Teaching and research laboratories ask us for a way to sterilise glassware, instruments, liquids and waste in rooms with no steam or water line.
We want a floor-standing steam autoclave, loaded from the top, with a chamber of about 50 L.

1. Chamber volume: at least 45 L. It takes two separate levels, each with seven 500 mL bottles (86 mm diameter, 176 mm high).
2. Programs at 121 and 134 °C in saturated steam. Liquids must not boil over as the pressure falls.
3. Overpressure is relieved below 3 bar. Vessel and closure pass a water test at 1.5 times the relief setting with no lasting deformation.
4. The lid can't be unlocked under pressure, with or without power. No heating unless it is shut and locked.
5. One-handed use: at most 40 N to lock, 60 N to raise or lower the lid. The lid must not drop from any position.
6. Floor space 650 mm wide by 850 mm deep, including open lid and mains cord; front access may open into the aisle. A shelf hangs at 1,800 mm. Loads are lifted over nothing higher than 1,050 mm.
7. Empty mass at most 130 kg. One person moves it on a level floor and parks it.
8. 230 V, 16 A socket. No water, steam or drain connection.
9. No steam into the room in a normal cycle. Condensate is caught, its level visible, and carried away by hand.
10. Surfaces touched in use stay below 60 °C.
11. Everything in the chamber stands steam, water and ethanol, and is cleaned without tools.
12. One free G1/4 female port for a customer's sensor, whose lead can leave the closed cabinet. Chamber drain outlet: G1/2 female.
13. 400 a year, middle price. The maker is a sheet-metal and pressure-vessel shop with no budget for large injection moulds or press tools.

---

**Thirty kilonewtons under the lid**

Saturated steam at 134 °C stands at about 2 bar gauge, so I set the safety valve to 2.55 bar. That leaves room for its rise under flow before 3 bar.

Bore and depth come next. A 300 mm bore would hold seven bottles and cut the lid's load by a third, but 45 L then needs 637 mm of depth. With drain, heater terminals and pipes below, the chamber floor lies at about 390 mm. The mouth would be at 1,028 mm and the lock above it near 1,080 mm, over the limit. A 370 mm bore gives about 51 L at 487 mm deep, and the tops of the lock's catches stand at 928 mm. Two stacked baskets, 332 mm in diameter and 192 mm high, take the bottles.

Steam acts out to the seal groove, at 194 mm radius: π × 194² × 0.255 = 30 kN. The 3 mm shell sees only 0.255 × 186.5 / 3 = 16 MPa. The flat lid is the hard piece. At 14 mm thick, simply supported at 205 mm radius, it bends to about 68 MPa at its centre. The tapped hole there roughly doubles that locally. A dished lid would be lighter, but the lock needs a flat face to sit on.

**One hand for six bolts**

A yoke with a central screw is simple. But 30 kN in the middle of a 425 mm span is 3.2 kN m, and a 40 mm wide bar at 100 MPa must be 69 mm high. It adds 9 kg to a lid that one hand must lift. Six swing bolts with nuts are slow, and each would need its own interlock.

I choose six radial bolts, driven by one cam plate with slanted slots. The plate turns 21°; the knob, gripped 374 mm from the centre, moves 137 mm and the bolts 16 mm. Each bolt carries 5 kN from its guide into a catch on the rim. The force closes through lid, guides, bolts, catches, rim and shell, and never enters the cabinet. At the guide's mouth a 15.9 mm bolt sees 5,000 × 8.5 / 395 = 108 MPa, so hardened 17-4PH, which yields above 700 MPa, has ample reserve.

This works by hand only if the bolts slide unloaded. A flat gasket at 5 N per mm of its 1,240 mm would put 1 kN on each bolt. With friction of 0.15 on two faces, that is 6 × 310 × 16 / 137 = 217 N at the knob. So the seal is a silicone lip that steam presses onto the rim. It bends only 1.2 mm as the lid shuts, and each bolt has 0.3 mm of air above it in its eye. What the hand feels is the ball detent: about 40 N × tan 53.5° × 163 / 374 = 24 N.

A spring-loaded solenoid pin enters a hole in the lever. Without power it stays there. A pressure switch, open above 20 mbar, lies in the solenoid's own lead, so no fault of the controller frees the lever under pressure. Lid switch, lever switch and a contact on the pin lie in series with the coil of the heater's cut-out relay.

**A 28 kg lid that stays put**

I estimate the lid with lock and cover at 28 kg, or about 77 N m at the hinge. Without help that is 77 / 0.594 = 130 N at the handle. Two coil springs on guided rods give 686 N each when shut, 56 mm from the hinge axis: 77 N m again. Gas struts are neater, but lose force over the years beside a hot vessel. Disc springs clamp bronze washers in the hinges for about 10 N m of friction, meant to cover the remaining imbalance; the springs' tolerance has still to be set against it. Near 90° the springs win and hold the lid against its stop.

The same friction keeps the shut lid down on its lip until the bolts are in.

**Water in, nothing out**

The user pours in about 3 L. Roughly 2 L covers the 3 kW heater ring and the phial of the dry-heating cut-out on top of it. The heater draws 13 A. The exhaust valve has two seats: 3 mm drives the air out, 0.8 mm lets the pressure down slowly for liquids. Steam runs through four cooling passes in the fan's air and into a bottle holding 2 L of water. The bottle stands behind the front door, with marks at 2 and 2.7 L seen through a slot. A vacuum breaker stops the cooling chamber from sucking that water back.

The drain leaves the lowest point through a ball valve and a G1/2 spout that ends past the base's front edge. The free G1/4 port faces a slit rubber flap in the right panel.

**The cabinet**

Four angle uprights stand on a folded base and carry two rails; the rim bolts to these with four M8 screws. The panels carry no vessel load, so 1.2 mm steel is enough. A 2 mm silicone foam ring separates the hot rim from the deck, and 10 mm of foil-faced foam separates the lid from its cover. Four 50 kg castors carry about 143 kg loaded, or 36 kg each on a level floor. The front pair has brakes.

**Making 400 a year**

- Sheet pieces are laser cut and folded on a press brake. This asks for one bend radius, reliefs at the corners and holes clear of bends.
- The shell is rolled and the dished bottom spun. Rim and lid get their seal faces turned after welding, because welding moves them, so both need stock; the lid's isn't in the model yet. The catches' eyes are reamed in a jig standing on the finished land.
- Lugs, arms and catches are cut from plate and reamed. Bolts, bosses and bushes are turned.
- The cover is vacuum formed in PC-ABS with 3° of draft and large radii; the bottle is rotationally moulded. Both tools are cheap. The gasket is compression moulded, the knob sintered from nylon powder.
- Corner posts are sawn from aluminium profile.

I buy heater, valves, gauge, probe, switches, solenoid, breaker, power supply, relays, keypad, fan, fittings and castors.

**Order of assembly**

Weld, turn and water-test the vessel, then fit its heater, probe and valves. Weld the frame, add castors and bolt the vessel in. Pipes, springs (wound short on draw studs), electrics, bay wall, posts, door and fascia follow, then the deck. Hang the lid on shims, build the lock on it and try it, and only then pin the springs. Insert, handle, cover and keypad come next, side and rear panels last.

**Against the brief**

1. Volume and bottles: met, about 51 L against 45 L. Seven bottles need 258 mm and the basket's rim leaves 318 mm; 176 mm high, they clear the bail at 187 mm.
2. Programs and liquids: to be tested. Below 20 mbar the bottles can still be near 100 °C, and a sealed one may burst as the lid opens. After liquids the controller therefore leaves the lock's pin without power until they are below 80 °C. It counts a set time, and starts again after a power cut; how long that must be has to be measured inside the slowest bottle of a full load, and it lengthens the cycle.
3. Relief is set to 2.55 bar; its rise and the water test are to be tested. At 3.8 bar the edge of the lid's centre hole sees 2 × 68 × 1.5 = 204 MPa, practically its yield. The lid must be thicker: 16 mm gives 156 MPa, but adds 2 kg and asks for stronger springs. That is the spot to measure.
4. Interlock: met by the circuit above 20 mbar, with function to be tested. Just below, steam still lifts the freed lid with 0.002 × 118,000 = 236 N; a vent that opens before the pin draws has to be added. The interlock's price is that a power cut leaves the lid locked, with no release by hand.
5. Knob: about 25 N calculated. Lid: I estimate 37 N at worst in normal use and 50 N to break it from a cooling chamber. Both, and the holding, are to be tested. The hinges' hold on the gasket beats the stiffest lip only narrowly.
6. Space: met. Width is 561 of 650 mm with both brake pedals turned out, depth about 800 of 850 mm from the knob to the mains plug. The open lid reaches about 1,580 of 1,800 mm and the lifting edge is 928 of 1,050 mm.
7. Mass: met at 118 of 130 kg, though heavy for its kind. Moving it alone is to be tested.
8. Supply: met, about 13 of 16 A and no plumbing.
9. Condensate: caught. For a visible level the bottle must be uncoloured PP, not the model's grey. Full condensation is to be tested, once the cooling passes' share is worked out: from 20 °C the 2 L boil after 670 kJ, under four minutes of the heater's steam; the bottle's water gets hot and must be changed between cycles. Before release the front door needs an electric lock that keeps hands off the hot bottle and the drain valve until the chamber is without pressure and both its water and the bottle are below 60 °C, at the price of a long wait between cycles. Until then, safe emptying is missed. The lock's place, a sign that the door is shut, and a way to feel how hot the water and the bottle are have still to be worked out, as the controller's one probe hangs in the steam. The model doesn't have this lock.
10. Touch temperature: missed at the bottle, which can be gripped while hot (see 9), and at the baskets' steel bails, near 100 °C if the lid opens at once. They need a lifting hook with a cool grip, which isn't drawn yet. Elsewhere it is to be tested, above all at the deck and lever.
11. Chamber: met. Stainless steel, silicone and EPDM seals meet the steam; baskets, heater cover and strainer lift out by hand.
12. Ports: met. Fitting a sensor means taking off the rear and right panels; only its lead passes the flap.
13. Price: not costed. Brushing the edges of panels too large to tumble is labour I would watch. No large injection mould or press tool is needed.

design.py (build123d, millimetres) builds the pieces and their assembly, and ends with product, the parts list, where each made piece names the folder of its shop programs. Its other words: bodies: what moves as one, the first standing still; joins: how the copies of a body hold; joints: a tree, each at 0 in the pose drawn; flexible: thin and springy; stops: copies that meet at the end of a range; loops: pins that close a linkage; followers: pushed along until they touch; springs: their two ends; cables: drawn only; order: each copy with the way it comes from, and how far; show: about six seconds of the product at work; along: threaded on before the wire is fixed; bends: pressed aside as the other moves; in_place: wound, tied or threaded where it sits; carries: the load of its use; yearly: how many are made in a year; spec: the ratings, loads, sizes and flows of such a product; aside: pushed off its place meanwhile; fills: oil, gas, sand, potting or vacuum in a vessel, not drawn. Part 1 of 3:

FILE: design.py
"""Top-loading steam autoclave, 50 L, 0.255 MPa, 230 V, 3 kW."""
from math import asin, atan2, cos, degrees, hypot, radians, sin, sqrt, tan

from build123d import *


# Cabinet
HALF, FRONT, REAR, SKIRT_Z = 250, -320, 320, 45
PANEL, BASE_T, DECK_T, BAY_T = 1.2, 2.5, 1.5, 1.5
BASE_Z, LEDGE_Z, SIDE_TOP, DECK_Z = 80, 834, 873, 880
FLOOR_Z, INNER, BACK = BASE_Z + BASE_T, HALF - PANEL, REAR - PANEL
OPENING, POST_Y, POST_R, POST_WALL = 188, -265, 30, 2.5
STEP_Y, BAY_Y = -240, -200
DOOR_HALF, DOOR_Z, DOOR_TOP, DOOR_DEEP, DOOR_OPEN = 184, 49.5, 744, 18, 115  # 1 of end play under the upper pin's collar
PIVOT_X, PIVOT_Y = -174, -311
FASCIA_Z, FASCIA_TOP, GAUGE_X, GAUGE_Z = 747, 824, 125, 785
PAD_X, PAD_Z, SLOT_X, SLOT_Z = 160, 608, 122, 172
POCKET_Y, POCKET_Z, POCKET_DEEP, VENT_Z, FLAP_Y = 208, 752, 11, 843, -121
CASTOR_X, CASTOR_YS, CASTOR_Z, TRAIL, WHEEL_R, SWIVEL = 212, (-234, 283), 70, 17, 25, -30
BEAM_END, BEAM_W, BEAM_T, STRIKE_T = 243, 40, BASE_Z - CASTOR_Z, 2
FRAME_X, FRAME_FRONT, FRAME_REAR, ANGLE, ANGLE_T = 232, -170, 277, 30, 3
CLEAR, PILOT = 4.8, 3.3  # holes for the 4.2 sheet screws
EDGE_BREAK = 0.3  # on the cabinet's cut edges

# Pressure vessel
VY, BORE_R, WALL, SHELL_H = 25, 185, 3, 391
RIM_R, RIM_T, RIM_PLATE, LAND_R, LAND_H, MOUTH_R, BREAK_T = 234, 22, 25, 202, 23.5, 225, 2
RIM_Z = DECK_Z - DECK_T - BREAK_T - RIM_T
FLAT_R, CROWN_R, KNUCKLE_R, DISH_H = 60, 200, 37, 72
KNUCKLE_TURN = degrees(asin((BORE_R - KNUCKLE_R - FLAT_R) / (CROWN_R - KNUCKLE_R)))
KNUCKLE_Z = CROWN_R - (CROWN_R - KNUCKLE_R) * cos(radians(KNUCKLE_TURN))
DISH_Z, SUMP_R, SUMP_T = RIM_Z - SHELL_H - DISH_H, 58, 12
SUMP_Z = DISH_Z - SUMP_T
G14, G14_PITCH, G12, G12_PITCH = 13.157, 1.337, 20.955, 1.814  # ISO 228 G1/4 and G1/2
PORTS = {"gauge": -45, "spare": -31, "exhaust": -135, "safety": 135, "probe": 75, "vacuum": 105, "pressure": -152}
GLAND_SEAL, PORT_SEAL, DRAIN_SEAL = (14.7, 17.3, 22, 1.5), (13.7, 16.2, 20.6, 2), (21.5, 24.1, 28.6, 2.5)  # bore, web, outside, thickness
PORT_Z, PORT_D, BOSS_L, BOSS_D, VALVE_OUT = 752, 16, 24, 24, 28
GLAND_X, GLAND_Y, CAPILLARY_Y, CAPILLARY_D, PROBE_D = 20, 32, -36, 1.5, 3
RING_R, RING_Z, SHEATH_D, BULB_D, BULB_ARC = 115, 26, 10, 4, 40  # the heater, and the cut-out's bulb on top of it
SHELF_R, BASKET_R, BASKET_H, THIN = 180, 166, 192, 1.5
BAIL_Z, BAIL_EYE, BAIL_REACH = BASKET_H - 2.65, 5.6, 135
SHELF_Z = DISH_Z + KNUCKLE_Z - sqrt(KNUCKLE_R**2 - (SHELF_R - BORE_R + KNUCKLE_R) ** 2)
BASKET_SLOTS, BASKET_ROWS, BASKET_SLOT = 36, (46, 124), (16, 68)

# Lid, lock and hinge
LID_R, LID_T, LID_Z = 206, 14, RIM_Z + LAND_H + 3
LID_TOP = LID_Z + LID_T
GROOVE_IN, GROOVE_OUT, GROOVE_DEEP, DOVETAIL = 194, 201, 5, 1
BOLT_ANGLES, BOLT_D, BOLT_L, BOLT_TAIL, BOLT_UP = range(0, 360, 60), 16, 84, 138, 12
PIN_R, STROKE, SWING, ROLLER_D, KEYWAY_W = 150, 16, 21, 12, 6.2
GUIDE_R, GUIDE_L, GUIDE_W, CATCH_R, CATCH_T = 128, 76, 40, 209, 12
KEYWAY_L = PIN_R - GUIDE_R + 1
EYE_DROP = 0.25  # leaves 0.3 over each bolt: it slides free, and bears only once steam lifts the lid
GUIDE_HOLES, CATCH_EYE = [(46, -14), (46, 14)], LID_TOP + BOLT_UP - RIM_Z - RIM_T - EYE_DROP
CAM_Z, CAM_R, LEVER_T, LEVER_W, DROP_R, LEVER_Z = LID_TOP + 2 * BOLT_UP + 0.1, 163, 5, 40, 281, 840
CLIP_Z, CLIP_GROOVE, CLIP_T = CAM_Z + LEVER_T + 0.4, 4, 0.7  # an E-clip DIN 6799 4 over each roller
KNOB_R, LOCK_R, LOCK_Z, LOCK_HOLE = 356, DROP_R + LEVER_T / 2, 863, 13  # the pin finds its hole from 2.9 off
PIVOT_D, BALL_D, BALL_IN, DETENT_UP = 20, 8, 2, CAM_Z + LEVER_T / 2 - LID_TOP
HINGE_Y, HINGE_Z, LID_OPEN, ARM_X, ARM_T, LUG_T, EYE_R = 294, 922, 90, 154, 15, 12, 18
LUG_X = ARM_X + (ARM_T + LUG_T) / 2 + THIN
FLANGE_X, DISC_H, LUG_FOOT, LUG_HOLES, SHIM_T = LUG_X + LUG_T / 2 + THIN, 1.7, (-69, -34), (-61, -41), 0.5
STRUT_PIN, STOP_OPEN = (-55, -24), (-24, -9)  # from the hinge: the strut's pin when shut, the stop pin when open
STOP_PIN = tuple(Vector(STOP_OPEN).rotate(Axis.Z, LID_OPEN))[:2]
ROCKER_Y, ROCKER_Z, STRUT_X = FRAME_REAR - 20, 500, ARM_X - ARM_T / 2 - 10
STRUT_RUN = (HINGE_Y + STRUT_PIN[0] - ROCKER_Y, HINGE_Z + STRUT_PIN[1] - ROCKER_Z)
STRUT_L, STRUT_LEAN = hypot(*STRUT_RUN), degrees(atan2(-STRUT_RUN[0], STRUT_RUN[1]))
SPRING_D, SPRING_WIRE, SPRING_COILS, SPRING_L, SPRING_FREE = 31, 4.5, 46, 250, 395
SPRING_Z = 10 + THIN
SEAT_PIN_Z = SPRING_Z + SPRING_L + 3 + 2.5
STRUT_TRAVEL, STRUT_TAIL = 80, -128
KEEPER_Z = -10 - 2.5 - STRUT_TRAVEL  # this pin keeps the spring captive when the strut is unpinned
STRUT_SLOT, STRUT_SLOT_Y, COLLAR_T = (53, 21), 251.5, 6

# Cover
CHEEK_Z, COVER_Z, TAIL_Z, ROOF_R, ROOF_Z, DOME_Z, DOME_R = 842, 886, 904, 2000, 988, 997, 650
COVER_T, COVER_DRAFT, COVER_EDGE, CHEEK_Y = 3, 3, 20, POST_Y - 3
RECESS, RECESS_Y, INSERT_Y, INSERT_T = 184, -246, -267, 3
HANDLE_Y, HANDLE_Z, HANDLE_D = -300, 942, 19
WELL_Z, KEYPAD_Y, BRIDGE_Z, BRIDGE_T, FOAM_T = 961, -205, 930, 3, 10  # the keypad's well, the rear screws and the lid's insulation
KEY_X, KEY_D, KEY_TOP, KEY_TRAVEL, KEY_FLANGE = 90, 18, 3.6, 0.5, (2, 2.5)  # the start key in the keypad
SNAP_D, SNAP_T, SNAP_Z, SNAP_PRELOAD = 10, 0.1, 1, 0.05  # the snap dome under it

# Bay and electrics
BOTTLE, BOTTLE_WALL, BOTTLE_X, NECK_H = (220, 80, 250), 3, 65, 14
BOTTLE_Z, BOTTLE_MARKS, BREATHER_X, TRAY_LIP = FLOOR_Z + PANEL, (130, 175), 48, 10  # marks at 2 and 2.7 L
SWITCH_OUT = 10.5  # a plunger, pressed half way, stands so far before its panel
BOTTLE_Y, NECK_Z = BAY_Y - SWITCH_OUT - BOTTLE[1] / 2, BOTTLE_Z + BOTTLE[2] + NECK_H
DRAIN_X, DRAIN_Z, DRAIN_L, SPOUT_L, ELBOW_X, ELBOW_Z, HOSE_LIFT = -115, 200, 58, 45, -75, 330, 340
CHASSIS_Y, CHASSIS_T, FAN_Z, CORD_X, CORD_Z = 200, 2, 410, 100, 120
BOARD, BOARD_T = (110, 80), 1.6
BOARD_HOLES = [(x, y) for x in (-50, 50) for y in (-35, 35)]
SOCKETS = {name: (-38 + 14 * i, y) for y, row in ((32, "ssr relay valve bleed solenoid fan"), (-32, "supply probe lid lever bottle")) for i, name in enumerate(row.split())} | {"keypad": (41, 0)}
# Series and pin count: no two sockets are alike, and the sensors' series carries no 12 V
KEYING = {"ssr": ("XA", 2), "relay": ("XA", 3), "solenoid": ("XA", 4), "valve": ("XH", 2), "bleed": ("XH", 3), "keypad": ("XH", 4), "fan": ("XH", 5),
          "supply": ("VH", 2), "probe": ("PH", 2), "bottle": ("PH", 3), "lid": ("Micro-Fit", 2), "lever": ("Micro-Fit", 3)}
SERIES = {"XA": (2.5, 1.5), "XH": (2.5, 1.5), "VH": (3.96, 2), "PH": (2, 1.5), "Micro-Fit": (3, 1.5)}  # pitch, lead's diameter

X, Y, Z, SIDES, CUT = Vector(1, 0, 0), Vector(0, 1, 0), Vector(0, 0, 1), (-1, 1), Mode.SUBTRACT


def on(way, *points):
    """Places on a face, with z pointing out of it along way."""
    return [Plane(p, x_dir=Y if abs(way.X) > 0.9 else X, z_dir=way).location for p in points]


def spot(place, *point):
    return (place * Pos(*point)).position


def heading(place, way=Z):
    return spot(place, *way) - place.position


def cover_back(z, inset=0):
    return REAR - inset - (z - CHEEK_Z) * tan(radians(COVER_DRAFT)), z


# Where the units sit
AXIS = Pos(0, VY, 0)
ROUND = [AXIS * Rot(0, 0, a) for a in BOLT_ANGLES]
PORT = {name: AXIS * Rot(0, 0, a) * on(X, (BORE_R + WALL + BOSS_L, 0, PORT_Z))[0] for name, a in PORTS.items()}
FITTING = {name: place * Pos(0, 0, PORT_SEAL[3]) for name, place in PORT.items()}
RAILS = {s: Pos(s * (FRAME_X + ANGLE_T), 0, RIM_Z) * Rot(0, 135 + 45 * s, 0) for s in SIDES}
LEVER = AXIS * Rot(0, 0, -SWING / 2)
DETENT = on(-Y, (0, VY + CAM_R, LID_TOP + DETENT_UP))[0]
ROCKER = Pos(0, ROCKER_Y, ROCKER_Z) * Rot(STRUT_LEAN, 0, 0)
ROCKER_HOLES = on(-X, (0, FRAME_REAR - ROCKER_Y, ROCKER_Z + 0.24)) + on(-Y, (FRAME_REAR - ROCKER_Y, 0, ROCKER_Z + 0.24))  # the pins bear on the holes' floors
STRUTS = [ROCKER * Pos(s * STRUT_X, 0, 0) for s in SIDES]
CASTORS = [Pos(s * CASTOR_X, y, CASTOR_Z) * Rot(0, 0, SWIVEL) for y in CASTOR_YS for s in SIDES]
HINGES = [on(X * s, (0, HINGE_Y, HINGE_Z))[0] for s in SIDES]
BASKETS = [Pos(0, VY, SHELF_Z + WALL + 2 * THIN + k * (BASKET_H + 2 * THIN)) for k in range(2)]
GAUGE, DRAIN, ELBOW, SOLENOID = on(-Y, (GAUGE_X, FRONT, GAUGE_Z), (DRAIN_X, BAY_Y, DRAIN_Z), (ELBOW_X, BAY_Y, ELBOW_Z), (spot(LEVER, 0, -LOCK_R, 0).X, STEP_Y, LOCK_Z))
LEVER_EDGE = spot(LEVER, -LEVER_W / 2, -LOCK_R, LOCK_Z - 4)
SWITCHES = on(Z, (RECESS + 2.5, -195, DECK_Z)) + on(X, LEVER_EDGE - X * SWITCH_OUT) + on(-Y, (BOTTLE_X, BAY_Y, 150))
BREAKER = on(X, (HALF - POCKET_DEEP, POCKET_Y, POCKET_Z))[0]
LATCH = on(-X, (OPENING - BAY_T, FRONT + DOOR_DEEP, PAD_Z))[0]
KEYPAD, HEATER = Pos(0, KEYPAD_Y, WELL_Z), Pos(0, VY, DISH_Z)
CAPILLARY, OUTLET = on(-Z, (0, VY + CAPILLARY_Y, SUMP_Z - PORT_SEAL[3]), (0, VY, SUMP_Z - DRAIN_SEAL[3]))
CUTOUT, SPOUT = on(-Y, (140, BAY_Y, 540))[0], DRAIN * Pos(0, 0, DRAIN_L + DRAIN_SEAL[3])
GLANDS = [HEATER * Pos(s * GLAND_X, GLAND_Y, 0) for s in SIDES]
GROMMETS = on(Z, (-85, HINGE_Y - 34, DECK_Z)) + on(-Y, (-133, STEP_Y, LOCK_Z - 4))
FAN, CORD = on(-Y, (0, BACK, FAN_Z))[0], on(Y, (CORD_X, REAR, CORD_Z))[0]
PCB, SUPPLY, SSR, RELAY, *EARTHS = on(Y, (-65, CHASSIS_Y + 8, 240), (-65, CHASSIS_Y, 135), (60, CHASSIS_Y, 265), (60, CHASSIS_Y, 190), *[(x, CHASSIS_Y, 125) for x in (80, 110, 50)])
BONDS = {name: on(way, point)[0] for name, way, point in (
    ("Base", Z, (175, 205, FLOOR_Z)), ("Bottom pad", -Z, (42, VY - 10, SUMP_Z)), ("Bay wall", Y, (20, BAY_Y + BAY_T, 130)), ("Left panel", X, (-INNER, 225, 130)),
    ("Right panel", -X, (INNER, 215, 130)), ("Deck", -Z, (100, 295, DECK_Z - DECK_T)), ("Rear panel", -Y, (160, BACK, 150)))}  # earth studs
STACKS = [*[(place * Pos(0, 0, 1), 1) for place in BONDS.values()], *zip(EARTHS, (1, 4, 4))]  # ring terminals on each stud; the cord's earth has its own
PLUG = Pos(0, REAR + 90, 18) * Rot(0, -90, 0)

# Screws, by what they hold
POST_PINS = {s: on(Y, *[(s * (HALF - 13), POST_Y + PANEL, z) for z in (110, 450, 790)]) for s in SIDES}  # a side slides back off these once the rear panel is off
BAY_SCREWS = {s: on(X * -s, *[(s * (OPENING - BAY_T), -288, z) for z in (110, 690)]) for s in SIDES}
FASCIA_SCREWS = {s: on(X * -s, *[(s * (OPENING - PANEL), -308, z) for z in (768, 806)]) for s in SIDES}
LEDGE_SCREWS = on(Z, *[(s * 208, FRONT + 9, LEDGE_Z + DECK_T) for s in SIDES])
FOOT_SCREWS = on(Z, *[(s * 120, BAY_Y + 14, FLOOR_Z + BAY_T) for s in SIDES])
CHASSIS_SCREWS = on(Z, *[(s * 100, CHASSIS_Y - 18, FLOOR_Z + CHASSIS_T) for s in SIDES])
REAR_SCREWS = on(Y, *[(s * x, REAR, z) for s in SIDES for x, z in ((238, 130), (238, 460), (238, 790), (120, 864))])
SKIRT_SCREWS = on(Y, *[(s * 120, REAR, SKIRT_Z + 10) for s in SIDES])
BASE_SCREWS = FOOT_SCREWS + CHASSIS_SCREWS + SKIRT_SCREWS
LATCH_SCREWS = [LATCH * Pos(40, s * 12, 2.5) for s in SIDES]
RELAY_SCREWS = [unit * Pos(s * 23.8, 0, 3) for unit in (SSR, RELAY) for s in SIDES]
FAN_SCREWS = on(Y, *[(s * 52.5, REAR, FAN_Z + u * 52.5) for s in SIDES for u in SIDES])
SHEET_SCREWS = {"left bay": BAY_SCREWS[-1], "right bay": BAY_SCREWS[1], "left fascia": FASCIA_SCREWS[-1], "right fascia": FASCIA_SCREWS[1],
                "ledge": LEDGE_SCREWS, "rear": REAR_SCREWS, "latch": LATCH_SCREWS, "relays": RELAY_SCREWS}
BEZEL_HOLES = [Rot(0, 0, a) * Pos(0, 35, 2) for a in (0, 120, 240)]
RIM_SCREWS = on(-Z, *[(s * 218, VY + u * 90, RIM_Z - ANGLE_T) for s in SIDES for u in SIDES])
RAIL_HOLES = {s: [RAILS[s].inverse() * place for place in RIM_SCREWS[s + 1:s + 3]] for s in SIDES}
GUIDE_SCREWS = [place * Pos(GUIDE_R + x, y, LID_TOP + 2 * BOLT_UP) for place in ROUND for x, y in GUIDE_HOLES]
LUG_SCREWS = on(-Z, *[(s * LUG_X, HINGE_Y + y, RIM_Z) for s in SIDES for y in LUG_HOLES])
COVER_SCREWS = [Pos(s * 125, KEYPAD_Y, WELL_Z) for s in SIDES] + on(Y.rotate(Axis.X, COVER_DRAFT), *[(s * 30, *cover_back(BRIDGE_Z)) for s in SIDES])
INSERT_SCREWS = [on(X * -s, (s * (RECESS - INSERT_T), HANDLE_Y + 21, HANDLE_Z))[0] for s in SIDES]
WELD_NUTS = [place * Pos(0, 0, -grip) * Rot(180, 0, 0) for places, grip in ((FOOT_SCREWS, BAY_T + BASE_T), (CHASSIS_SCREWS, CHASSIS_T + BASE_T),
             (SKIRT_SCREWS, PANEL + BASE_T)) for place in places]
KNOB_SCREWS = on(-Z, (0, -KNOB_R - 8, LEVER_Z), (0, -KNOB_R - 22, LEVER_Z))
SUPPLY_SCREWS = [SUPPLY * Pos(s * 27.5, 0, -CHASSIS_T) * Rot(180, 0, 0) for s in SIDES]
STANDOFFS = [PCB * Pos(x, y, -10) for x, y in BOARD_HOLES]
DOOR_PINS = on(Z, (PIVOT_X, PIVOT_Y, SKIRT_Z + BASE_T)) + on(-Z, (PIVOT_X, PIVOT_Y, FASCIA_Z))

# Bent tube and wire: diameter, wall, bend radius, corners
SIPHON, VENT, RELIEF = spot(FITTING["gauge"], 0, 0, 54), spot(FITTING["exhaust"], 0, -20, VALVE_OUT), spot(FITTING["safety"], 0, -20, VALVE_OUT)
GAUGE_PIPE = 6, 1, 18, [spot(FITTING["gauge"], 0, 0, 14), SIPHON, (SIPHON.X, SIPHON.Y, 650), (GAUGE_X, SIPHON.Y, 650), (GAUGE_X, SIPHON.Y, GAUGE_Z), spot(GAUGE, 0, 0, -42)]
COOLING_RUNS = [(VENT.X, y, 400 - 60 * k) for k, run in enumerate(((VENT.Y, 170), (170, -100), (-100, 170), (170, -110))) for y in run]  # a condenser in the fan's air
EXHAUST_PIPE = 10, 1, 20, [VENT, *COOLING_RUNS, (ELBOW_X, -110, ELBOW_Z), spot(ELBOW, 0, 0, -14)]
DRAIN_PIPE = 12, 1.5, 36, [spot(OUTLET, 0, 0, 14), (0, VY, DRAIN_Z), (DRAIN_X, -80, DRAIN_Z), spot(DRAIN, 0, 0, -14)]
BAIL = 5, 0, 6, [(s * x, y, 0) for s in SIDES for x, y in ((50, -BAIL_REACH), (152, 0), (171, 0), (171, 16))[::s]]  # hooked ends keep it in, and level under the rim
RELIEF_L = RELIEF.Z - 58


# Features that several pieces share; each works on the part that is being built, but tube, bent and perforated return a new one
def rod(d, start, end, mode=Mode.ADD):
    """A cylinder between two points, or two heights on the z axis."""
    a, b = (Z * p if isinstance(p, (int, float)) else Vector(p) for p in (start, end))
    add(Solid.make_cylinder(d / 2, (b - a).length, Plane(a, z_dir=b - a)), mode=mode)


def block(x0, x1, y0, y1, z0, z1, mode=Mode.ADD):
    add(Solid.make_box(x1 - x0, y1 - y0, z1 - z0, Plane((x0, y0, z0))), mode=mode)


def hexagon(flats, z0, z1, at=(0, 0)):
    with BuildSketch(Plane.XY.offset(z0)) as outline, Locations(at):
        RegularPolygon(flats / 2, 6, major_radius=False)
    extrude(outline.sketch, z1 - z0)


def holes(d, places, deep=6):
    add([place * Solid.make_cylinder(d / 2, deep, Plane((0, 0, -deep))) for place in places], mode=CUT)


def turned(*profile, mode=Mode.ADD):
    with BuildSketch(Plane.XZ) as section:
        Polygon(*profile, align=None)
    revolve(section.sketch.faces(), Axis.Z, mode=mode)


def folded(along, start, end, t, *path, radii=None):
    """A strip of sheet from start to end along X or Y. One face follows the path; the metal lies to its left."""
    face = [Vector(p) for p in path]
    left = [Z.cross(b - a).normalized() for a, b in zip(face, face[1:])]
    back = [p + (a + b) * t / (1 + a.dot(b)) for p, a, b in zip(face, left[:1] + left, left + left[-1:])]
    with BuildSketch(Plane.YZ.offset(start) if along == X else Plane.XZ.offset(-start)) as section:
        Polygon(*face, *back[::-1], align=None)
        for k, r in enumerate(radii or [t] * (len(path) - 2), 1):
            inside, outside = (back[k], face[k]) if left[k - 1].cross(left[k]).Z > 0 else (face[k], back[k])
            fillet(section.vertices().sort_by_distance(inside)[0], r)
            fillet(section.vertices().sort_by_distance(outside)[0], r + t)
    extrude(section.sketch, end - start, dir=along)


def break_edges(part, t):
    """Chamfers outline, windows and vents of a sheet piece on both faces; small round holes are drawn plain."""
    skins = part.faces().filter_by(lambda f: 2 * f.area > t * f.outer_wire().length)
    edges = [e for f in skins for w in f.wires() if len(w.edges()) > 1 or w.length > 100 for e in w.edges()]
    chamfer([e for e in edges if edges.count(e) == 1], EDGE_BREAK)


def tube(outer, inner, length):
    with BuildPart() as part:
        rod(outer, 0, length)
        rod(inner, 0, length, CUT)
    return part.part


def bent(d, wall, radius, corners):
    with BuildPart() as part:
        with BuildLine() as path:
            FilletPolyline(*corners, radius=radius)
        with BuildSketch(Plane(corners[0], z_dir=Vector(corners[1]) - Vector(corners[0]))):
            Circle(d / 2)
            if wall:
                Circle(d / 2 - wall, mode=CUT)
        sweep(path=path.wire())
    return part.part


def perforated(r, hole, pitch, margin):
    with BuildPart() as part:
        with BuildSketch():
            Circle(r)
            count = 2 * int(r / pitch) + 1
            with Locations([p for p in GridLocations(pitch, pitch, count, count).local_locations if p.position.length < r - margin]):
                add(hole, mode=CUT)
        extrude(amount=THIN)
    return part.part


# Cabinet
def make_base(blank=False):
    with BuildPart() as part:
        folded(Y, POST_Y + 10, BACK - 8, BASE_T, (INNER, SKIRT_Z), (INNER, FLOOR_Z), (-INNER, FLOOR_Z), (-INNER, SKIRT_Z))
        folded(X, -225, 225, BASE_T, (BACK, SKIRT_Z), (BACK, FLOOR_Z), (0, FLOOR_Z))
        folded(X, -186, 186, BASE_T, (0, FLOOR_Z), (-295, FLOOR_Z), (-295, SKIRT_Z + 8))
        folded(X, -186, -162, BASE_T, (-295, 60), (-295, SKIRT_Z + BASE_T), (FRONT + 1, SKIRT_Z + BASE_T))  # tab for the door's pin
        holes(12, [place * Pos(0, 0, BEAM_T + BASE_T) for place in CASTORS])
        holes(16, [Pos(RELIEF.X, RELIEF.Y, FLOOR_Z)])
        holes(6.4, DOOR_PINS[:1])
        holes(4.5, BASE_SCREWS)
        if not blank:
            break_edges(part, BASE_T)
    return part.part


def make_castor_beam():
    with BuildPart() as part:
        Box(2 * BEAM_END, BEAM_W, BEAM_T)
        holes(10, [Pos(s * CASTOR_X, 0, BEAM_T / 2) for s in SIDES], BEAM_T)  # stems M10
    return part.part


def make_upright(pivot=False):
    """Angle with its corner on the z axis. The rear pair is drilled in both legs, to serve left and right."""
    with BuildPart() as part:
        block(0, ANGLE, 0, ANGLE, FLOOR_Z, RIM_Z - ANGLE_T)
        block(ANGLE_T, ANGLE, ANGLE_T, ANGLE, FLOOR_Z, RIM_Z, CUT)
        if pivot:
            holes(10.5, ROCKER_HOLES)
    return part.part


def make_rear_upright():
    return make_upright(pivot=True)


def make_rail(side):
    with BuildPart() as part:
        block(0, ANGLE, FRAME_FRONT, FRAME_REAR, 0, ANGLE)
        block(ANGLE_T, ANGLE, FRAME_FRONT, FRAME_REAR, ANGLE_T, ANGLE, CUT)
        holes(9, RAIL_HOLES[side])
    return part.part


def make_post(side, blank=False):
    with BuildPart() as part:
        with BuildSketch(Plane.XY.offset(SKIRT_Z)) as section:
            for inset, mode in ((0, Mode.ADD), (POST_WALL, CUT)):
                with Locations((OPENING + inset, FRONT + inset)):
                    Rectangle(HALF - OPENING - 2 * inset, POST_Y - FRONT - 2 * inset, align=Align.MIN, mode=mode)
            for inset in (POST_WALL, 0):
                fillet(section.vertices().sort_by_distance((HALF - inset, FRONT + inset))[0], POST_R - inset)
            fillet(section.vertices().sort_by_distance((OPENING, FRONT))[0], 1)
            with Locations((OPENING, POST_Y)):  # open toward the inside
                Rectangle(80, 30, mode=CUT)
            with Locations((LEDGE_SCREWS[1].position.X, LEDGE_SCREWS[1].position.Y)):  # screw port
                Rectangle(POST_WALL, 8, align=(Align.CENTER, Align.MAX))
                Circle(4)
                Circle(1.7, mode=CUT)
                Rectangle(1.7, 5, align=(Align.CENTER, Align.MIN), mode=CUT)
        extrude(amount=LEDGE_Z - SKIRT_Z)
        if side < 0:
            mirror(about=Plane.YZ, mode=Mode.REPLACE)
        holes(PILOT, BAY_SCREWS[side] + FASCIA_SCREWS[side])
        holes(4, POST_PINS[side])
        if not blank:
            chamfer(part.faces().filter_by(Plane.XY).edges().filter_by(lambda e: e.length > 3), EDGE_BREAK)  # the sawn ends
    return part.part


def make_side_panel(side, blank=False):
    with BuildPart() as part:
        with BuildSketch(Plane.XY.offset(SKIRT_Z)):
            with Locations((HALF - 50, (POST_Y + BACK) / 2)):
                RectangleRounded(100, BACK - POST_Y, 2 * PANEL)
                RectangleRounded(100 - 2 * PANEL, BACK - POST_Y - 2 * PANEL, PANEL, mode=CUT)
            Rectangle(2 * (HALF - 21), 1000, mode=CUT)
        extrude(amount=SIDE_TOP - SKIRT_Z)
        block(0, HALF, POST_Y, POST_Y + 3, LEDGE_Z - 1, SIDE_TOP, CUT)  # the front flange ends under the deck's ledge
        with BuildSketch(Plane.YZ.offset(INNER)):
            with Locations((12, VENT_Z)), GridLocations(30, 9, 17, 3):
                SlotOverall(22, 5)
            if side > 0:
                with Locations((POCKET_Y, POCKET_Z)):
                    RectangleRounded(70, 92, 4)
                with BuildLine():  # way in for a sample probe
                    FilletPolyline((FLAP_Y - 31, PORT_Z + 16), (FLAP_Y, PORT_Z - 28), (FLAP_Y + 31, PORT_Z + 16), radius=4, close=True)
                make_face()
        extrude(amount=PANEL, dir=X, mode=CUT)
        if side < 0:
            mirror(about=Plane.YZ, mode=Mode.REPLACE)
        holes(4.4, POST_PINS[side])
        holes(PILOT, REAR_SCREWS)
        if not blank:
            break_edges(part, PANEL)
    return part.part


def make_probe_flap():
    """Slit rubber behind the probe opening"""
    with BuildPart() as part:
        with BuildSketch():
            RectangleRounded(70, 60, 5)
            SlotOverall(22, 3, rotation=90, mode=CUT)
        extrude(amount=2)
    return part.part


def make_switch_pocket():
    floor = HALF - POCKET_DEEP
    with BuildPart() as part:
        folded(Y, POCKET_Y - 42, POCKET_Y + 42, PANEL, *[(x, POCKET_Z + z) for x, z in ((INNER, -64), (INNER, -47), (floor, -47), (floor, 47), (INNER, 47), (INNER, 64))])
        block(0, floor, POCKET_Y - 18, POCKET_Y + 18, POCKET_Z - 25, POCKET_Z + 25, CUT)
    return part.part


def make_drip_hood():
    """Keeps drips off the breaker's terminals"""
    with BuildPart() as part:
        folded(Y, -28, 28, PANEL, (-62, -10), (-62, 0), (0, 0), (0, 16))
    return part.part


def make_rear_panel(blank=False):
    with BuildPart() as part:
        block(-HALF + 1, HALF - 1, BACK, REAR, SKIRT_Z, SIDE_TOP)
        with BuildSketch(Plane.XZ.offset(-REAR)):
            for z in range(-49, 50, 7):  # fan grille
                with Locations((0, FAN_Z + z)):
                    SlotOverall(2 * round(sqrt(57**2 - z**2)), 4)
        extrude(amount=PANEL, mode=CUT)
        holes(CLEAR, REAR_SCREWS + SKIRT_SCREWS)
        holes(5.5, FAN_SCREWS)
        holes(20.4, [CORD])
        if not blank:
            break_edges(part, PANEL)
    return part.part


def make_bay_wall():
    with BuildPart() as part:
        with BuildSketch(Plane.XY.offset(FLOOR_Z + 16)):  # clear of the castors' stems
            with Locations((0, BAY_Y - 100)):
                RectangleRounded(2 * OPENING, 200 + 2 * BAY_T, 2 * BAY_T)
                RectangleRounded(2 * (OPENING - BAY_T), 200, BAY_T, mode=CUT)
            with Locations((0, -296)):
                Rectangle(500, 200, align=(Align.CENTER, Align.MAX), mode=CUT)
        extrude(amount=LEDGE_Z - FLOOR_Z - 18)
        folded(X, -170, 170, BAY_T, (BAY_Y, 100), (BAY_Y, FLOOR_Z), (BAY_Y + 22, FLOOR_Z))
        holes(CLEAR, BAY_SCREWS[-1] + BAY_SCREWS[1] + FOOT_SCREWS)
        holes(PILOT, LATCH_SCREWS)
        holes(20.4, [DRAIN, ELBOW])
        holes(10.3, [SWITCHES[2], CUTOUT] + on(-Y, (GAUGE_X, BAY_Y, GAUGE_Z)))
    return part.part


def make_bottle_tray():
    """Spot-welded to the bay wall; its lips keep the bottle on its switch"""
    x, y, top = BOTTLE[0] / 2 + 1.5 + PANEL, BOTTLE[1] / 2 + 1.5 + PANEL, PANEL + TRAY_LIP
    with BuildPart() as part:
        folded(Y, 3 - y, y - 8, PANEL, (-x, top), (-x, 0), (x, 0), (x, top))
        folded(X, 3 - x, x - 3, PANEL, (-y, top), (-y, 0), (BAY_Y - BOTTLE_Y, 0), (BAY_Y - BOTTLE_Y, 20))
    return part.part


def front_pan(half, z0, z1, deep):
    """The skin of door or fascia with its two upright flanges."""
    with BuildSketch(Plane.XY.offset(z0)) as section:
        with Locations((0, FRONT + deep)):
            RectangleRounded(2 * half, 2 * deep, 2 * PANEL)
            RectangleRounded(2 * (half - PANEL), 2 * (deep - PANEL), PANEL, mode=CUT)
            Rectangle(500, 100, align=(Align.CENTER, Align.MIN), mode=CUT)
    extrude(section.sketch, z1 - z0)


def make_fascia(blank=False):
    with BuildPart() as part:
        front_pan(OPENING, FASCIA_Z + 3, FASCIA_TOP, 20)
        folded(X, 3 - OPENING, OPENING - 3, PANEL, (FRONT, GAUGE_Z), (FRONT, FASCIA_Z), (FRONT + 20, FASCIA_Z))
        holes(60.5, [GAUGE])
        holes(2.3, [GAUGE * place for place in BEZEL_HOLES])
        holes(CLEAR, FASCIA_SCREWS[-1] + FASCIA_SCREWS[1])
        holes(6.4, DOOR_PINS[1:])
        if not blank:
            break_edges(part, PANEL)
    return part.part


def make_door(blank=False):
    back = FRONT + DOOR_DEEP
    with BuildPart() as part:
        front_pan(DOOR_HALF, DOOR_Z + 3, DOOR_TOP - 3, DOOR_DEEP)
        folded(X, 3 - DOOR_HALF, DOOR_HALF - 3, PANEL, (back, DOOR_TOP), (FRONT, DOOR_TOP), (FRONT, DOOR_Z), (back, DOOR_Z))
        with BuildSketch(Plane.XZ.offset(-FRONT)), Locations((SLOT_X, SLOT_Z)):  # shows the level in the bottle
            SlotOverall(190, 22, rotation=90)
        extrude(amount=-PANEL, mode=CUT)
        rod(6.3, (PIVOT_X, PIVOT_Y, DOOR_Z), (PIVOT_X, PIVOT_Y, DOOR_TOP), CUT)
        if not blank:
            break_edges(part, PANEL)
    return part.part


def make_strike():
    with BuildPart() as part:
        folded(Y, -18, 18, STRIKE_T, (-38, 0), (-20, 0), (-20, DOOR_DEEP - PANEL - STRIKE_T), (0, DOOR_DEEP - PANEL - STRIKE_T))
    return part.part


def make_push_pad():
    with BuildPart() as part:
        with BuildSketch():
            SlotOverall(36, 16)
        extrude(amount=THIN)
    return part.part


DOOR_PIN = [(0, -6), (2, -6), (2.5, -5.5), (2.5, 0), (5, 0), (5, 2), (3, 2), (3, 11), (2, 12), (0, 12)]  # M5 stud, collar, journal


def make_door_pin():
    with BuildPart() as part:
        turned(*DOOR_PIN)
        add(Pos(0, 0, -1) * tube(6, 3.9, 1), mode=CUT)  # thread relief
        rod(2.5, (-3, 0, 8), (3, 0, 8), CUT)  # for a tommy bar
    return part.part


def make_deck(blank=False):
    ledge = LEDGE_Z + DECK_T
    with BuildPart() as part:
        folded(Y, STEP_Y + 5, BACK - 5, DECK_T, (INNER, DECK_Z - 16), (INNER, DECK_Z), (-INNER, DECK_Z), (-INNER, DECK_Z - 16))
        folded(X, -225, 225, DECK_T, (BACK, DECK_Z - 24), (BACK, DECK_Z), (0, DECK_Z))
        folded(X, 4 - INNER, INNER - 4, DECK_T, (0, DECK_Z), (STEP_Y, DECK_Z), (STEP_Y, ledge), (POST_Y, ledge))
        folded(X, 1 - OPENING, OPENING - 1, DECK_T, (POST_Y, ledge), (FRONT, ledge), (FRONT, FASCIA_TOP + 1))
        with BuildSketch(Plane.XY.offset(LEDGE_Z)) as cap:  # the ledge caps the posts
            with Locations((0, POST_Y)):
                Rectangle(2 * INNER, POST_Y - FRONT - 4, align=(Align.CENTER, Align.MAX))
            fillet(cap.vertices().group_by(Axis.Y)[0], POST_R - 2)
        extrude(amount=DECK_T)
        with BuildSketch(Plane.XY.offset(DECK_Z)):  # mouth, and openings for hinge lugs and struts
            with Locations((0, VY)):
                Circle(MOUTH_R)
            with Locations([(s * LUG_X, HINGE_Y + sum(LUG_FOOT) / 2) for s in SIDES]):
                RectangleRounded(LUG_T + 6, LUG_FOOT[1] - LUG_FOOT[0] + 6, 2)
            with Locations([(s * STRUT_X, STRUT_SLOT_Y) for s in SIDES]):
                SlotOverall(*STRUT_SLOT, rotation=90)
        extrude(amount=-DECK_T, mode=CUT)
        holes(CLEAR, LEDGE_SCREWS)
        holes(PILOT, REAR_SCREWS)
        holes(10.3, [SWITCHES[0], SOLENOID])
        holes(16, GROMMETS)
        if not blank:
            break_edges(part, DECK_T)
    return part.part


def make_deck_collar():
    """Hugs a hinge lug and stands round the strut's slot, so that spills on the deck run past both"""
    with BuildPart() as part:
        with BuildSketch():
            with Locations((ARM_X - 2, HINGE_Y - 44)):
                RectangleRounded(68, 68, 10)
            with Locations((LUG_X, HINGE_Y + sum(LUG_FOOT) / 2)):
                Rectangle(LUG_T - 0.6, LUG_FOOT[1] - LUG_FOOT[0] - 0.6, mode=CUT)
            with Locations((STRUT_X, STRUT_SLOT_Y)):
                SlotOverall(*STRUT_SLOT, rotation=90, mode=CUT)
        extrude(amount=COLLAR_T / 2, both=True)
    return part.part


def make_switch_bracket():
    foot = LEDGE_Z + DECK_T - LEVER_EDGE.Z
    with BuildPart() as part:
        folded(Y, -11, 8, DECK_T, (-20, foot), (0, foot), (0, 11))
        holes(10.3, on(X, (0, 0, 0)))
    return part.part


def make_chassis():
    """Carries the electrics under a drip roof and cools the solid-state relay"""
    with BuildPart() as part:
        folded(X, -135, 135, CHASSIS_T, (CHASSIS_Y - 28, FLOOR_Z), (CHASSIS_Y, FLOOR_Z), (CHASSIS_Y, 325), (CHASSIS_Y + 50, 325))
        holes(CLEAR, CHASSIS_SCREWS)
        holes(3.4, RELAY_SCREWS + SUPPLY_SCREWS)
        holes(4.2, [place * Pos(0, 0, CHASSIS_T) for place in STANDOFFS])
        holes(4, EARTHS)
    return part.part


def make_controller_board():
    with BuildPart() as part:
        with BuildSketch():
            Rectangle(*BOARD)
            with Locations(BOARD_HOLES):
                Circle(1.6, mode=CUT)
        extrude(amount=BOARD_T)
    return part.part


# Pressure vessel and what stands in it
def make_shell():
    with BuildPart() as part:
        add(AXIS * Pos(0, 0, RIM_Z - SHELL_H) * tube(2 * (BORE_R + WALL), 2 * BORE_R, SHELL_H))
        holes(PORT_D, PORT.values(), 40)
    return part.part


def make_dished_bottom():
    with BuildPart() as part:
        with BuildSketch(Plane.XZ):
            with BuildLine():
                for t in (0, WALL):
                    Line((SUMP_R, -t), (FLAT_R, -t))
                    CenterArc((FLAT_R, CROWN_R), CROWN_R + t, -90, KNUCKLE_TURN)
                    CenterArc((BORE_R - KNUCKLE_R, KNUCKLE_Z), KNUCKLE_R + t, KNUCKLE_TURN - 90, 90 - KNUCKLE_TURN)
                    Line((BORE_R + t, KNUCKLE_Z), (BORE_R + t, DISH_H))
                Line((SUMP_R, 0), (SUMP_R, -WALL))
                Line((BORE_R, DISH_H), (BORE_R + WALL, DISH_H))
            make_face()
        revolve(axis=Axis.Z)
    return part.part


# The pad's lip is butt-welded into the dish from both sides, which leaves no crevice.
SUMP = [(0, -SUMP_T), (SUMP_R - 6, -SUMP_T), (SUMP_R - 5, 1 - SUMP_T), (SUMP_R - 5, -4), (SUMP_R - 0.05, -4), (SUMP_R - 0.05, 0), (0, 0)]
STRAINER_SEAT = 32


def make_bottom_pad():
    with BuildPart() as part:
        turned(*SUMP)
        rod(G12, -SUMP_T, 0, CUT)  # drain port G1/2
        rod(STRAINER_SEAT, -THIN, 0, CUT)
        holes(14.5, [Pos(s * GLAND_X, GLAND_Y, 0) for s in SIDES], SUMP_T)  # heater glands M14 x 1.5
        holes(G14, [Pos(0, CAPILLARY_Y, 0)], SUMP_T)  # the capillary's gland G1/4
    return part.part


def make_rim(blank=False):
    with BuildPart() as part:
        with BuildSketch() as outline:
            Circle(RIM_R)
            Rectangle(2 * RIM_R + 4, 216)  # lugs for the frame
            with Locations([(s * LUG_X, 0) for s in SIDES]):  # tongues for the hinge
                Rectangle(30, HINGE_Y - VY + LUG_FOOT[1] + 3, align=(Align.CENTER, Align.MIN))
            fillet(outline.vertices(), 6)
            Circle(BORE_R - 3 * blank, mode=CUT)
        extrude(amount=RIM_PLATE if blank else RIM_T)
        if not blank:
            turned((BORE_R, RIM_T), (LAND_R + 2, RIM_T), (LAND_R, LAND_H), (BORE_R + 1, LAND_H), (BORE_R, LAND_H - 1))
            holes(8, [Pos(0, -VY, -RIM_Z) * place for place in RIM_SCREWS], RIM_PLATE)
            holes(6.6, [Pos(0, -VY, -RIM_Z) * place for place in LUG_SCREWS], RIM_PLATE)
    return part.part


BOSS = [(0, -BOSS_L - WALL), (PORT_D / 2 - 0.1, -BOSS_L - WALL), (PORT_D / 2 - 0.1, -BOSS_L), (BOSS_D / 2, -BOSS_L), (BOSS_D / 2, -0.5), (BOSS_D / 2 - 0.5, 0), (0, 0)]


def make_port_boss():
    with BuildPart() as part:
        turned(*BOSS)
        rod(11.8, -BOSS_L - WALL, 0, CUT)
        rod(G14, -13, 0, CUT)  # G1/4
    return part.part


def make_catch():
    with BuildPart() as part:
        with BuildSketch(Plane.YZ) as outline:
            Rectangle(42, CATCH_EYE + 21, align=(Align.CENTER, Align.MIN))
            fillet(outline.vertices().group_by(Axis.Y)[-1], 16)
            with Locations((0, CATCH_EYE)):
                Circle(BOLT_D / 2 + 0.5, mode=CUT)
        extrude(amount=CATCH_T)
    return part.part


def make_lug_shim():
    """Picked from 0.1 to 1 thick at a trial fit of the locked lid, so that the hinge neither binds the bolts nor takes the pressure."""
    with BuildPart() as part:
        block(-LUG_T / 2, LUG_T / 2, *LUG_FOOT, 0, SHIM_T)
        holes(6.6, [Pos(0, y, SHIM_T) for y in LUG_HOLES])
    return part.part


def make_hinge_lug():
    foot, neck = RIM_Z + RIM_T + SHIM_T - HINGE_Z, STOP_OPEN[1] + 5  # the stop pin lands under the neck
    toe, heel = LUG_FOOT
    with BuildPart() as part:
        with BuildSketch(Plane.YZ) as outline:
            Polygon((0, EYE_R), (toe, EYE_R), (toe, foot), (heel, foot), (heel, neck), (0, neck), align=None)
            fillet(outline.vertices().sort_by_distance((toe, EYE_R))[0], 36)
            fillet(outline.vertices().sort_by_distance((heel, neck))[0], 5)
            Circle(EYE_R)
            Circle(10, mode=CUT)
        extrude(amount=LUG_T / 2, both=True)
        for d, deep in ((6, 20), (5, 23)):
            holes(d, on(-Z, *[(0, y, foot) for y in LUG_HOLES]), deep)
    return part.part


def make_shelf_ring():
    return tube(2 * SHELF_R, 2 * SHELF_R - 36, WALL)


def make_heater_cover():
    return perforated(SHELF_R, Circle(8), 48, 20)


def make_strainer():
    r = STRAINER_SEAT / 2 - 0.4
    disc = perforated(r, Circle(1.25), 4.2, 6)
    with BuildPart() as part:
        add(disc)
        block(r - 4.2, r, -6.5, 6.5, 0, THIN, CUT)
        folded(Y, -5, 5, THIN, (r - 5, 0), (r - 0.4, 0), (r - 0.4, 24))  # finger tab
    return part.part


def make_basket_floor():
    return perforated(BASKET_R, Rectangle(14, 14), 26, 16)


def make_basket_wall():
    with BuildSketch(Plane.YZ.offset(BASKET_R - 3)) as column, Locations([(0, z) for z in BASKET_ROWS]):
        Rectangle(*BASKET_SLOT)
    slots = extrude(column.sketch, 4)
    with BuildPart() as part:
        add(tube(2 * BASKET_R, 2 * BASKET_R - 2, BASKET_H))
        with PolarLocations(0, BASKET_SLOTS, 180 / BASKET_SLOTS):
            add(slots, mode=CUT)
        with BuildSketch(Plane.YZ), Locations((0, BAIL_Z + BAIL_EYE)):  # the rim closes these notches to eyes
            SlotOverall(3 * BAIL_EYE, BAIL_EYE, rotation=90)
        extrude(amount=BASKET_R + 1, both=True, mode=CUT)
    return part.part


def make_basket_rim():
    return tube(2 * BASKET_R + 20, 2 * BASKET_R - 14, THIN)


def make_bail():
    return bent(*BAIL)


def make_gauge_pipe():
    return bent(*GAUGE_PIPE)


def make_exhaust_pipe():
    return bent(*EXHAUST_PIPE)


def make_drain_pipe():
    return bent(*DRAIN_PIPE)


def make_relief_pipe():
    return tube(10, 8, RELIEF_L)


def bottle_body(inset):
    w, d, h = BOTTLE
    with BuildPart() as part:
        with BuildSketch(Plane.XZ), Locations((0, h / 2)):
            RectangleRounded(w - 2 * inset, h - 2 * inset, 16 - inset)
        extrude(amount=d / 2 - inset, both=True)
        fillet([e for k in (0, -1) for e in part.edges().group_by(Axis.Y)[k]], 12 - inset)
        rod(44 - 2 * inset, h - 10, h + NECK_H - inset)
        root, crown = part.edges().filter_by(lambda e: e.is_closed).sort_by(Axis.Z)
        fillet(crown, 6 - inset)
        fillet(root, 4 + inset)
        if not inset:
            for z in BOTTLE_MARKS:  # low and high marks, behind the door's slot
                block(SLOT_X - BOTTLE_X - 12, SLOT_X - BOTTLE_X + 12, -d / 2, 0.5 - d / 2, z - 1, z + 1, CUT)
    return part.part


def make_bottle():
    with BuildPart() as part:
        add(bottle_body(0))
        add(bottle_body(BOTTLE_WALL), mode=CUT)
        holes(25, [Pos(0, 0, BOTTLE[2] + NECK_H)])
        holes(12, [Pos(BREATHER_X, 0, BOTTLE[2])])  # breather
    return part.part


PACKING = [(7.1, -10), (11.5, -10), (13, -4), (13, 0), (19, 0), (19, 5), (7.1, 5)]  # guides the hose; it is pulled from the neck by its flange


def make_packing():
    with BuildPart() as part:
        turned(*PACKING)
    return part.part


# Lid, lock and hinge
def make_lid():
    with BuildPart() as part:
        rod(2 * LID_R, 0, LID_T)
        turned(*GROOVE, mode=CUT)
        holes(6, LID_HOLES, 8.5)
        holes(5, LID_HOLES, 10)
    return part.part


LID_HOLES = [Pos(p.position.X, p.position.Y - VY, LID_T) for p in GUIDE_SCREWS + [AXIS]]
GROOVE = [(GROOVE_IN, 0), (GROOVE_OUT, 0), (GROOVE_OUT + DOVETAIL, GROOVE_DEEP), (GROOVE_IN - DOVETAIL, GROOVE_DEEP)]
# The forked foot springs into the dovetail and fills two thirds of it; steam gets over the lip and presses its bead on the rim.
# The lip is drawn free. It bends up 1.2, too softly to lift the shut lid against its friction hinges.
GASKET = [(GROOVE_OUT + 1.5, -2), (GROOVE_OUT + 1.5, 0), (GROOVE_OUT + 0.4, 0), (GROOVE_OUT + 1.2, 4.6), (GROOVE_OUT - 0.8, 4.6), (GROOVE_OUT - 2, 1.6),
          (GROOVE_IN + 2, 1.6), (GROOVE_IN + 0.8, 4.6), (GROOVE_IN - 1.2, 4.6), (GROOVE_IN - 0.4, 0), (GROOVE_IN - 1.5, 0),
          (187.5, -2.6), (187.9, -4.2), (188.3, -4.2), (188.9, -3.2), (GROOVE_IN - 1.5, -1.4), (GROOVE_IN + 1, -2)]


def make_gasket():
    with BuildPart() as part:
        turned(*GASKET)
    return part.part


def make_hinge_arm():
    sole, toe = LID_TOP - HINGE_Z, VY + 36 - HINGE_Y
    with BuildPart() as part:
        with BuildSketch(Plane.YZ):
            Polygon((0, EYE_R), (-130, EYE_R), (toe, sole + 8), (toe, sole), (-100, sole), (STRUT_PIN[0] - 10, STRUT_PIN[1] - 10), (STOP_PIN[0], STOP_PIN[1] - 10), align=None)
            Circle(EYE_R)
            with Locations(STOP_PIN):
                Circle(10.5)
                Circle(5, mode=CUT)
            Circle(8, mode=CUT)
            with Locations(STRUT_PIN):
                Circle(4, mode=CUT)
        extrude(amount=ARM_T / 2, both=True)
    return part.part


def make_handle_arm():
    foot, top, y = DECK_Z + SWITCH_OUT, WELL_Z - COVER_T, SWITCHES[0].position.Y
    with BuildPart() as part:
        with BuildSketch(Plane.YZ):
            Polygon((VY - 32, LID_TOP), (VY - 32, LID_TOP + 30), (KEYPAD_Y + 15, top), (KEYPAD_Y - 15, top), (HANDLE_Y, HANDLE_Z + 9), (HANDLE_Y, HANDLE_Z - 9),
                    (y - 25, LID_TOP + 20), (y - 10, foot), (y + 10, foot), (y + 20, LID_TOP), align=None)  # the foot works the lid switch
            with Locations((HANDLE_Y, HANDLE_Z)):
                Circle(9)
                Circle(3.3, mode=CUT)
            with Locations((INSERT_SCREWS[0].position.Y, HANDLE_Z)):
                Circle(2, mode=CUT)
        extrude(amount=2.5, both=True)
    return part.part


def make_cross_bar():
    with BuildPart() as part:
        block(-RECESS, RECESS, KEYPAD_Y - 10, KEYPAD_Y + 10, WELL_Z - COVER_T - 5, WELL_Z - COVER_T)
        holes(4, COVER_SCREWS[:2], 10)
    return part.part

def make_cover_bridge():
    """Carries the cover's rear wall; thin and long, so that the lid's heat doesn't reach it."""
    with BuildPart() as part:
        folded(X, -40, 40, BRIDGE_T, (VY + LID_R - 16, LID_TOP), cover_back(LID_TOP, COVER_T), cover_back(BRIDGE_Z + 10, COVER_T))
        holes(4, COVER_SCREWS[2:], 10)
    return part.part


def make_bolt_guide():
    """The cam's rim lies on the six guides. Bores, keyways, rollers, rim and pivot get PTFE grease for 250 C."""
    with BuildPart() as part:
        block(0, GUIDE_L, -GUIDE_W / 2, GUIDE_W / 2, -BOLT_UP, BOLT_UP)
        rod(BOLT_D, (0, 0, 0), (GUIDE_L, 0, 0), CUT)
        with BuildSketch():  # keyway for the drive pin: it takes the cam's side thrust, and the bolt can't roll
            SlotCenterToCenter(2 * KEYWAY_L, KEYWAY_W)
        extrude(amount=BOLT_UP, mode=CUT)
        holes(6.6, [Pos(x, y, BOLT_UP) for x, y in GUIDE_HOLES], 2 * BOLT_UP)
    return part.part


BOLT = [(0, 0), (7.4, 0), (BOLT_D / 2 - 0.05, 0.55), (BOLT_D / 2 - 0.05, BOLT_L - 6), (6, BOLT_L), (0, BOLT_L)]  # the nose draws down a lid that is not quite shut


def make_lock_bolt():
    with BuildPart() as part:
        turned(*BOLT)
        rod(6, (0, -10, PIN_R - BOLT_TAIL), (0, 10, PIN_R - BOLT_TAIL), CUT)
    return part.part


def make_lock_lever():
    """Cam plate and lever in one, drawn at the middle of its swing."""
    with BuildPart() as part:
        folded(X, -LEVER_W / 2, LEVER_W / 2, LEVER_T, (-KNOB_R, LEVER_Z), (-DROP_R, LEVER_Z), (-DROP_R, CAM_Z), (0, CAM_Z), radii=(5, 5))
        block(-10, 10, -KNOB_R - 29, -KNOB_R, LEVER_Z, LEVER_Z + LEVER_T)
        rod(2 * CAM_R, CAM_Z, CAM_Z + LEVER_T)
        shut, drawn = (X * PIN_R).rotate(Axis.Z, SWING / 2), (X * (PIN_R - STROKE)).rotate(Axis.Z, -SWING / 2)
        with BuildSketch(Plane.XY.offset(CAM_Z)):
            with PolarLocations(0, len(BOLT_ANGLES)), Locations((shut + drawn) / 2):
                SlotOverall((shut - drawn).length + ROLLER_D + 0.05, ROLLER_D + 0.3, rotation=degrees(atan2((shut - drawn).Y, (shut - drawn).X)))
            with PolarLocations(84, len(BOLT_ANGLES)):
                Circle(36)
            with PolarLocations(CAM_R + BALL_D / 2 - BALL_IN, 2, 90 - SWING / 2, 2 * SWING):  # notches for the detent, unlocked and locked
                Rectangle(BALL_D, BALL_D, rotation=45)
            Circle(PIVOT_D / 2)
        extrude(amount=LEVER_T, mode=CUT)
        holes(LOCK_HOLE, on(Y, (0, -DROP_R, LOCK_Z)))  # takes the interlock's pin
        holes(3.2, KNOB_SCREWS)
    return part.part


PIVOT_NECK = CAM_Z - LID_TOP + LEVER_T + 0.3
PIVOT = [(0, 0), (PIVOT_D / 2 - 0.12, 0), (PIVOT_D / 2 - 0.12, PIVOT_NECK), (15, PIVOT_NECK), (15, 33), (0, 33)]  # its head keeps the cam on the guides


def make_cam_pivot():
    with BuildPart() as part:
        turned(*PIVOT)
        rod(6.2, 0, PIVOT[-1][1], CUT)
    return part.part


def make_detent_block():
    with BuildPart() as part:
        block(-15, 15, -DETENT_UP, 13, -16, -4)
        rod(12, -16, -4, CUT)  # M12
    return part.part


BUSH = [(0, 0), (9.7, 0), (10.02, 0.8), (10.02, LUG_T), (15, LUG_T), (15, LUG_T + THIN), (0, LUG_T + THIN)]  # a thrust washer or spring bears on the flange


def make_bush():
    with BuildPart() as part:
        turned(*BUSH)
        rod(16.1, 0, LUG_T + THIN, CUT)
    return part.part


def make_rocker_bar():
    end = FRAME_X - ANGLE_T - 1
    with BuildPart() as part:
        Box(2 * end, 30, 20)
        holes(20, [Pos(s * STRUT_X, 0, 10) for s in SIDES], 20)
        holes(10, on(X, (end, 0, 0)) + on(-X, (-end, 0, 0)), 24)
    return part.part


def make_strut_rod():
    """An M8 draw stud in its tail winds the spring down, to fit the keeper pin and to pin or unpin the eye."""
    with BuildPart() as part:
        rod(16, STRUT_TAIL, STRUT_L + 15)
        for d, z in ((10.1, STRUT_L), (5, SEAT_PIN_Z), (5, KEEPER_Z)):
            rod(d, (-8, 0, z), (8, 0, z), CUT)
        for d, deep in ((8, 16), (6.8, 20)):
            holes(d, on(-Z, (0, 0, STRUT_TAIL)), deep)
    return part.part


SLEEVE = 20, 15.9, SPRING_L - 3  # pushed onto the rod; it centres the spring on its seats and keeps it off the steel


def make_guide_sleeve():
    return tube(*SLEEVE)


def make_lid_spring():
    return tube(SPRING_D, SPRING_D - 2 * SPRING_WIRE, SPRING_L)


# Cover, handle and knob
def cover_body(inset):
    with BuildPart() as part:
        with BuildSketch(Plane.XY.offset(CHEEK_Z)):
            RectangleRounded(2 * (HALF - inset), REAR - FRONT - 2 * inset, POST_R - inset)
        extrude(amount=DOME_Z - CHEEK_Z, taper=COVER_DRAFT)
        with Locations((0, 0, ROOF_Z - ROOF_R)):
            Sphere(ROOF_R - inset, rotation=(90, 0, 0), mode=Mode.INTERSECT)
        fillet(part.faces().sort_by(Axis.Z)[-1].edges(), COVER_EDGE - inset)
        with BuildSketch(Plane.XZ):
            with BuildLine():
                crown = CenterArc((0, DOME_Z - DOME_R), DOME_R - inset, 70, 20)
                Polyline(crown @ 1, (0, (crown @ 0).Y), crown @ 0)
            make_face()
        revolve(axis=Axis.Z)
        for up, flare in ((0, inset), (28, inset + 42)):  # the keypad's well
            with BuildSketch(Plane.XY.offset(WELL_Z - inset + up)), Locations((0, KEYPAD_Y - 52)):
                RectangleRounded(2 * RECESS - 6 + flare, 160 + flare, 8 + flare / 2)
        loft(mode=CUT)
    return part.part


SIDE_TRIM = [(CHEEK_Y, CHEEK_Z - 20), (REAR + 20, CHEEK_Z - 20), (REAR + 20, TAIL_Z), (HINGE_Y + 10, TAIL_Z), (HINGE_Y - 10, COVER_Z), (CHEEK_Y, COVER_Z)]
KEYPAD_HOLE = Pos(0, KEYPAD_Y + 15, WELL_Z)


def make_cover():
    with BuildPart() as part:
        add(cover_body(0))
        add(cover_body(COVER_T), mode=CUT)
        with BuildSketch(Plane.YZ) as trim:
            Polygon(*SIDE_TRIM, align=None)
            fillet(trim.vertices(), 5)
        extrude(amount=HALF + 5, both=True, mode=CUT)
        with BuildSketch(Plane.XY.offset(CHEEK_Z)), Locations((0, RECESS_Y - 50)):
            RectangleRounded(2 * RECESS + 1, 100, 4)
        extrude(amount=DOME_Z - CHEEK_Z, mode=CUT)
        holes(5, COVER_SCREWS)
        holes(14, [KEYPAD_HOLE])  # passes the keypad's JST XH plug
    return part.part
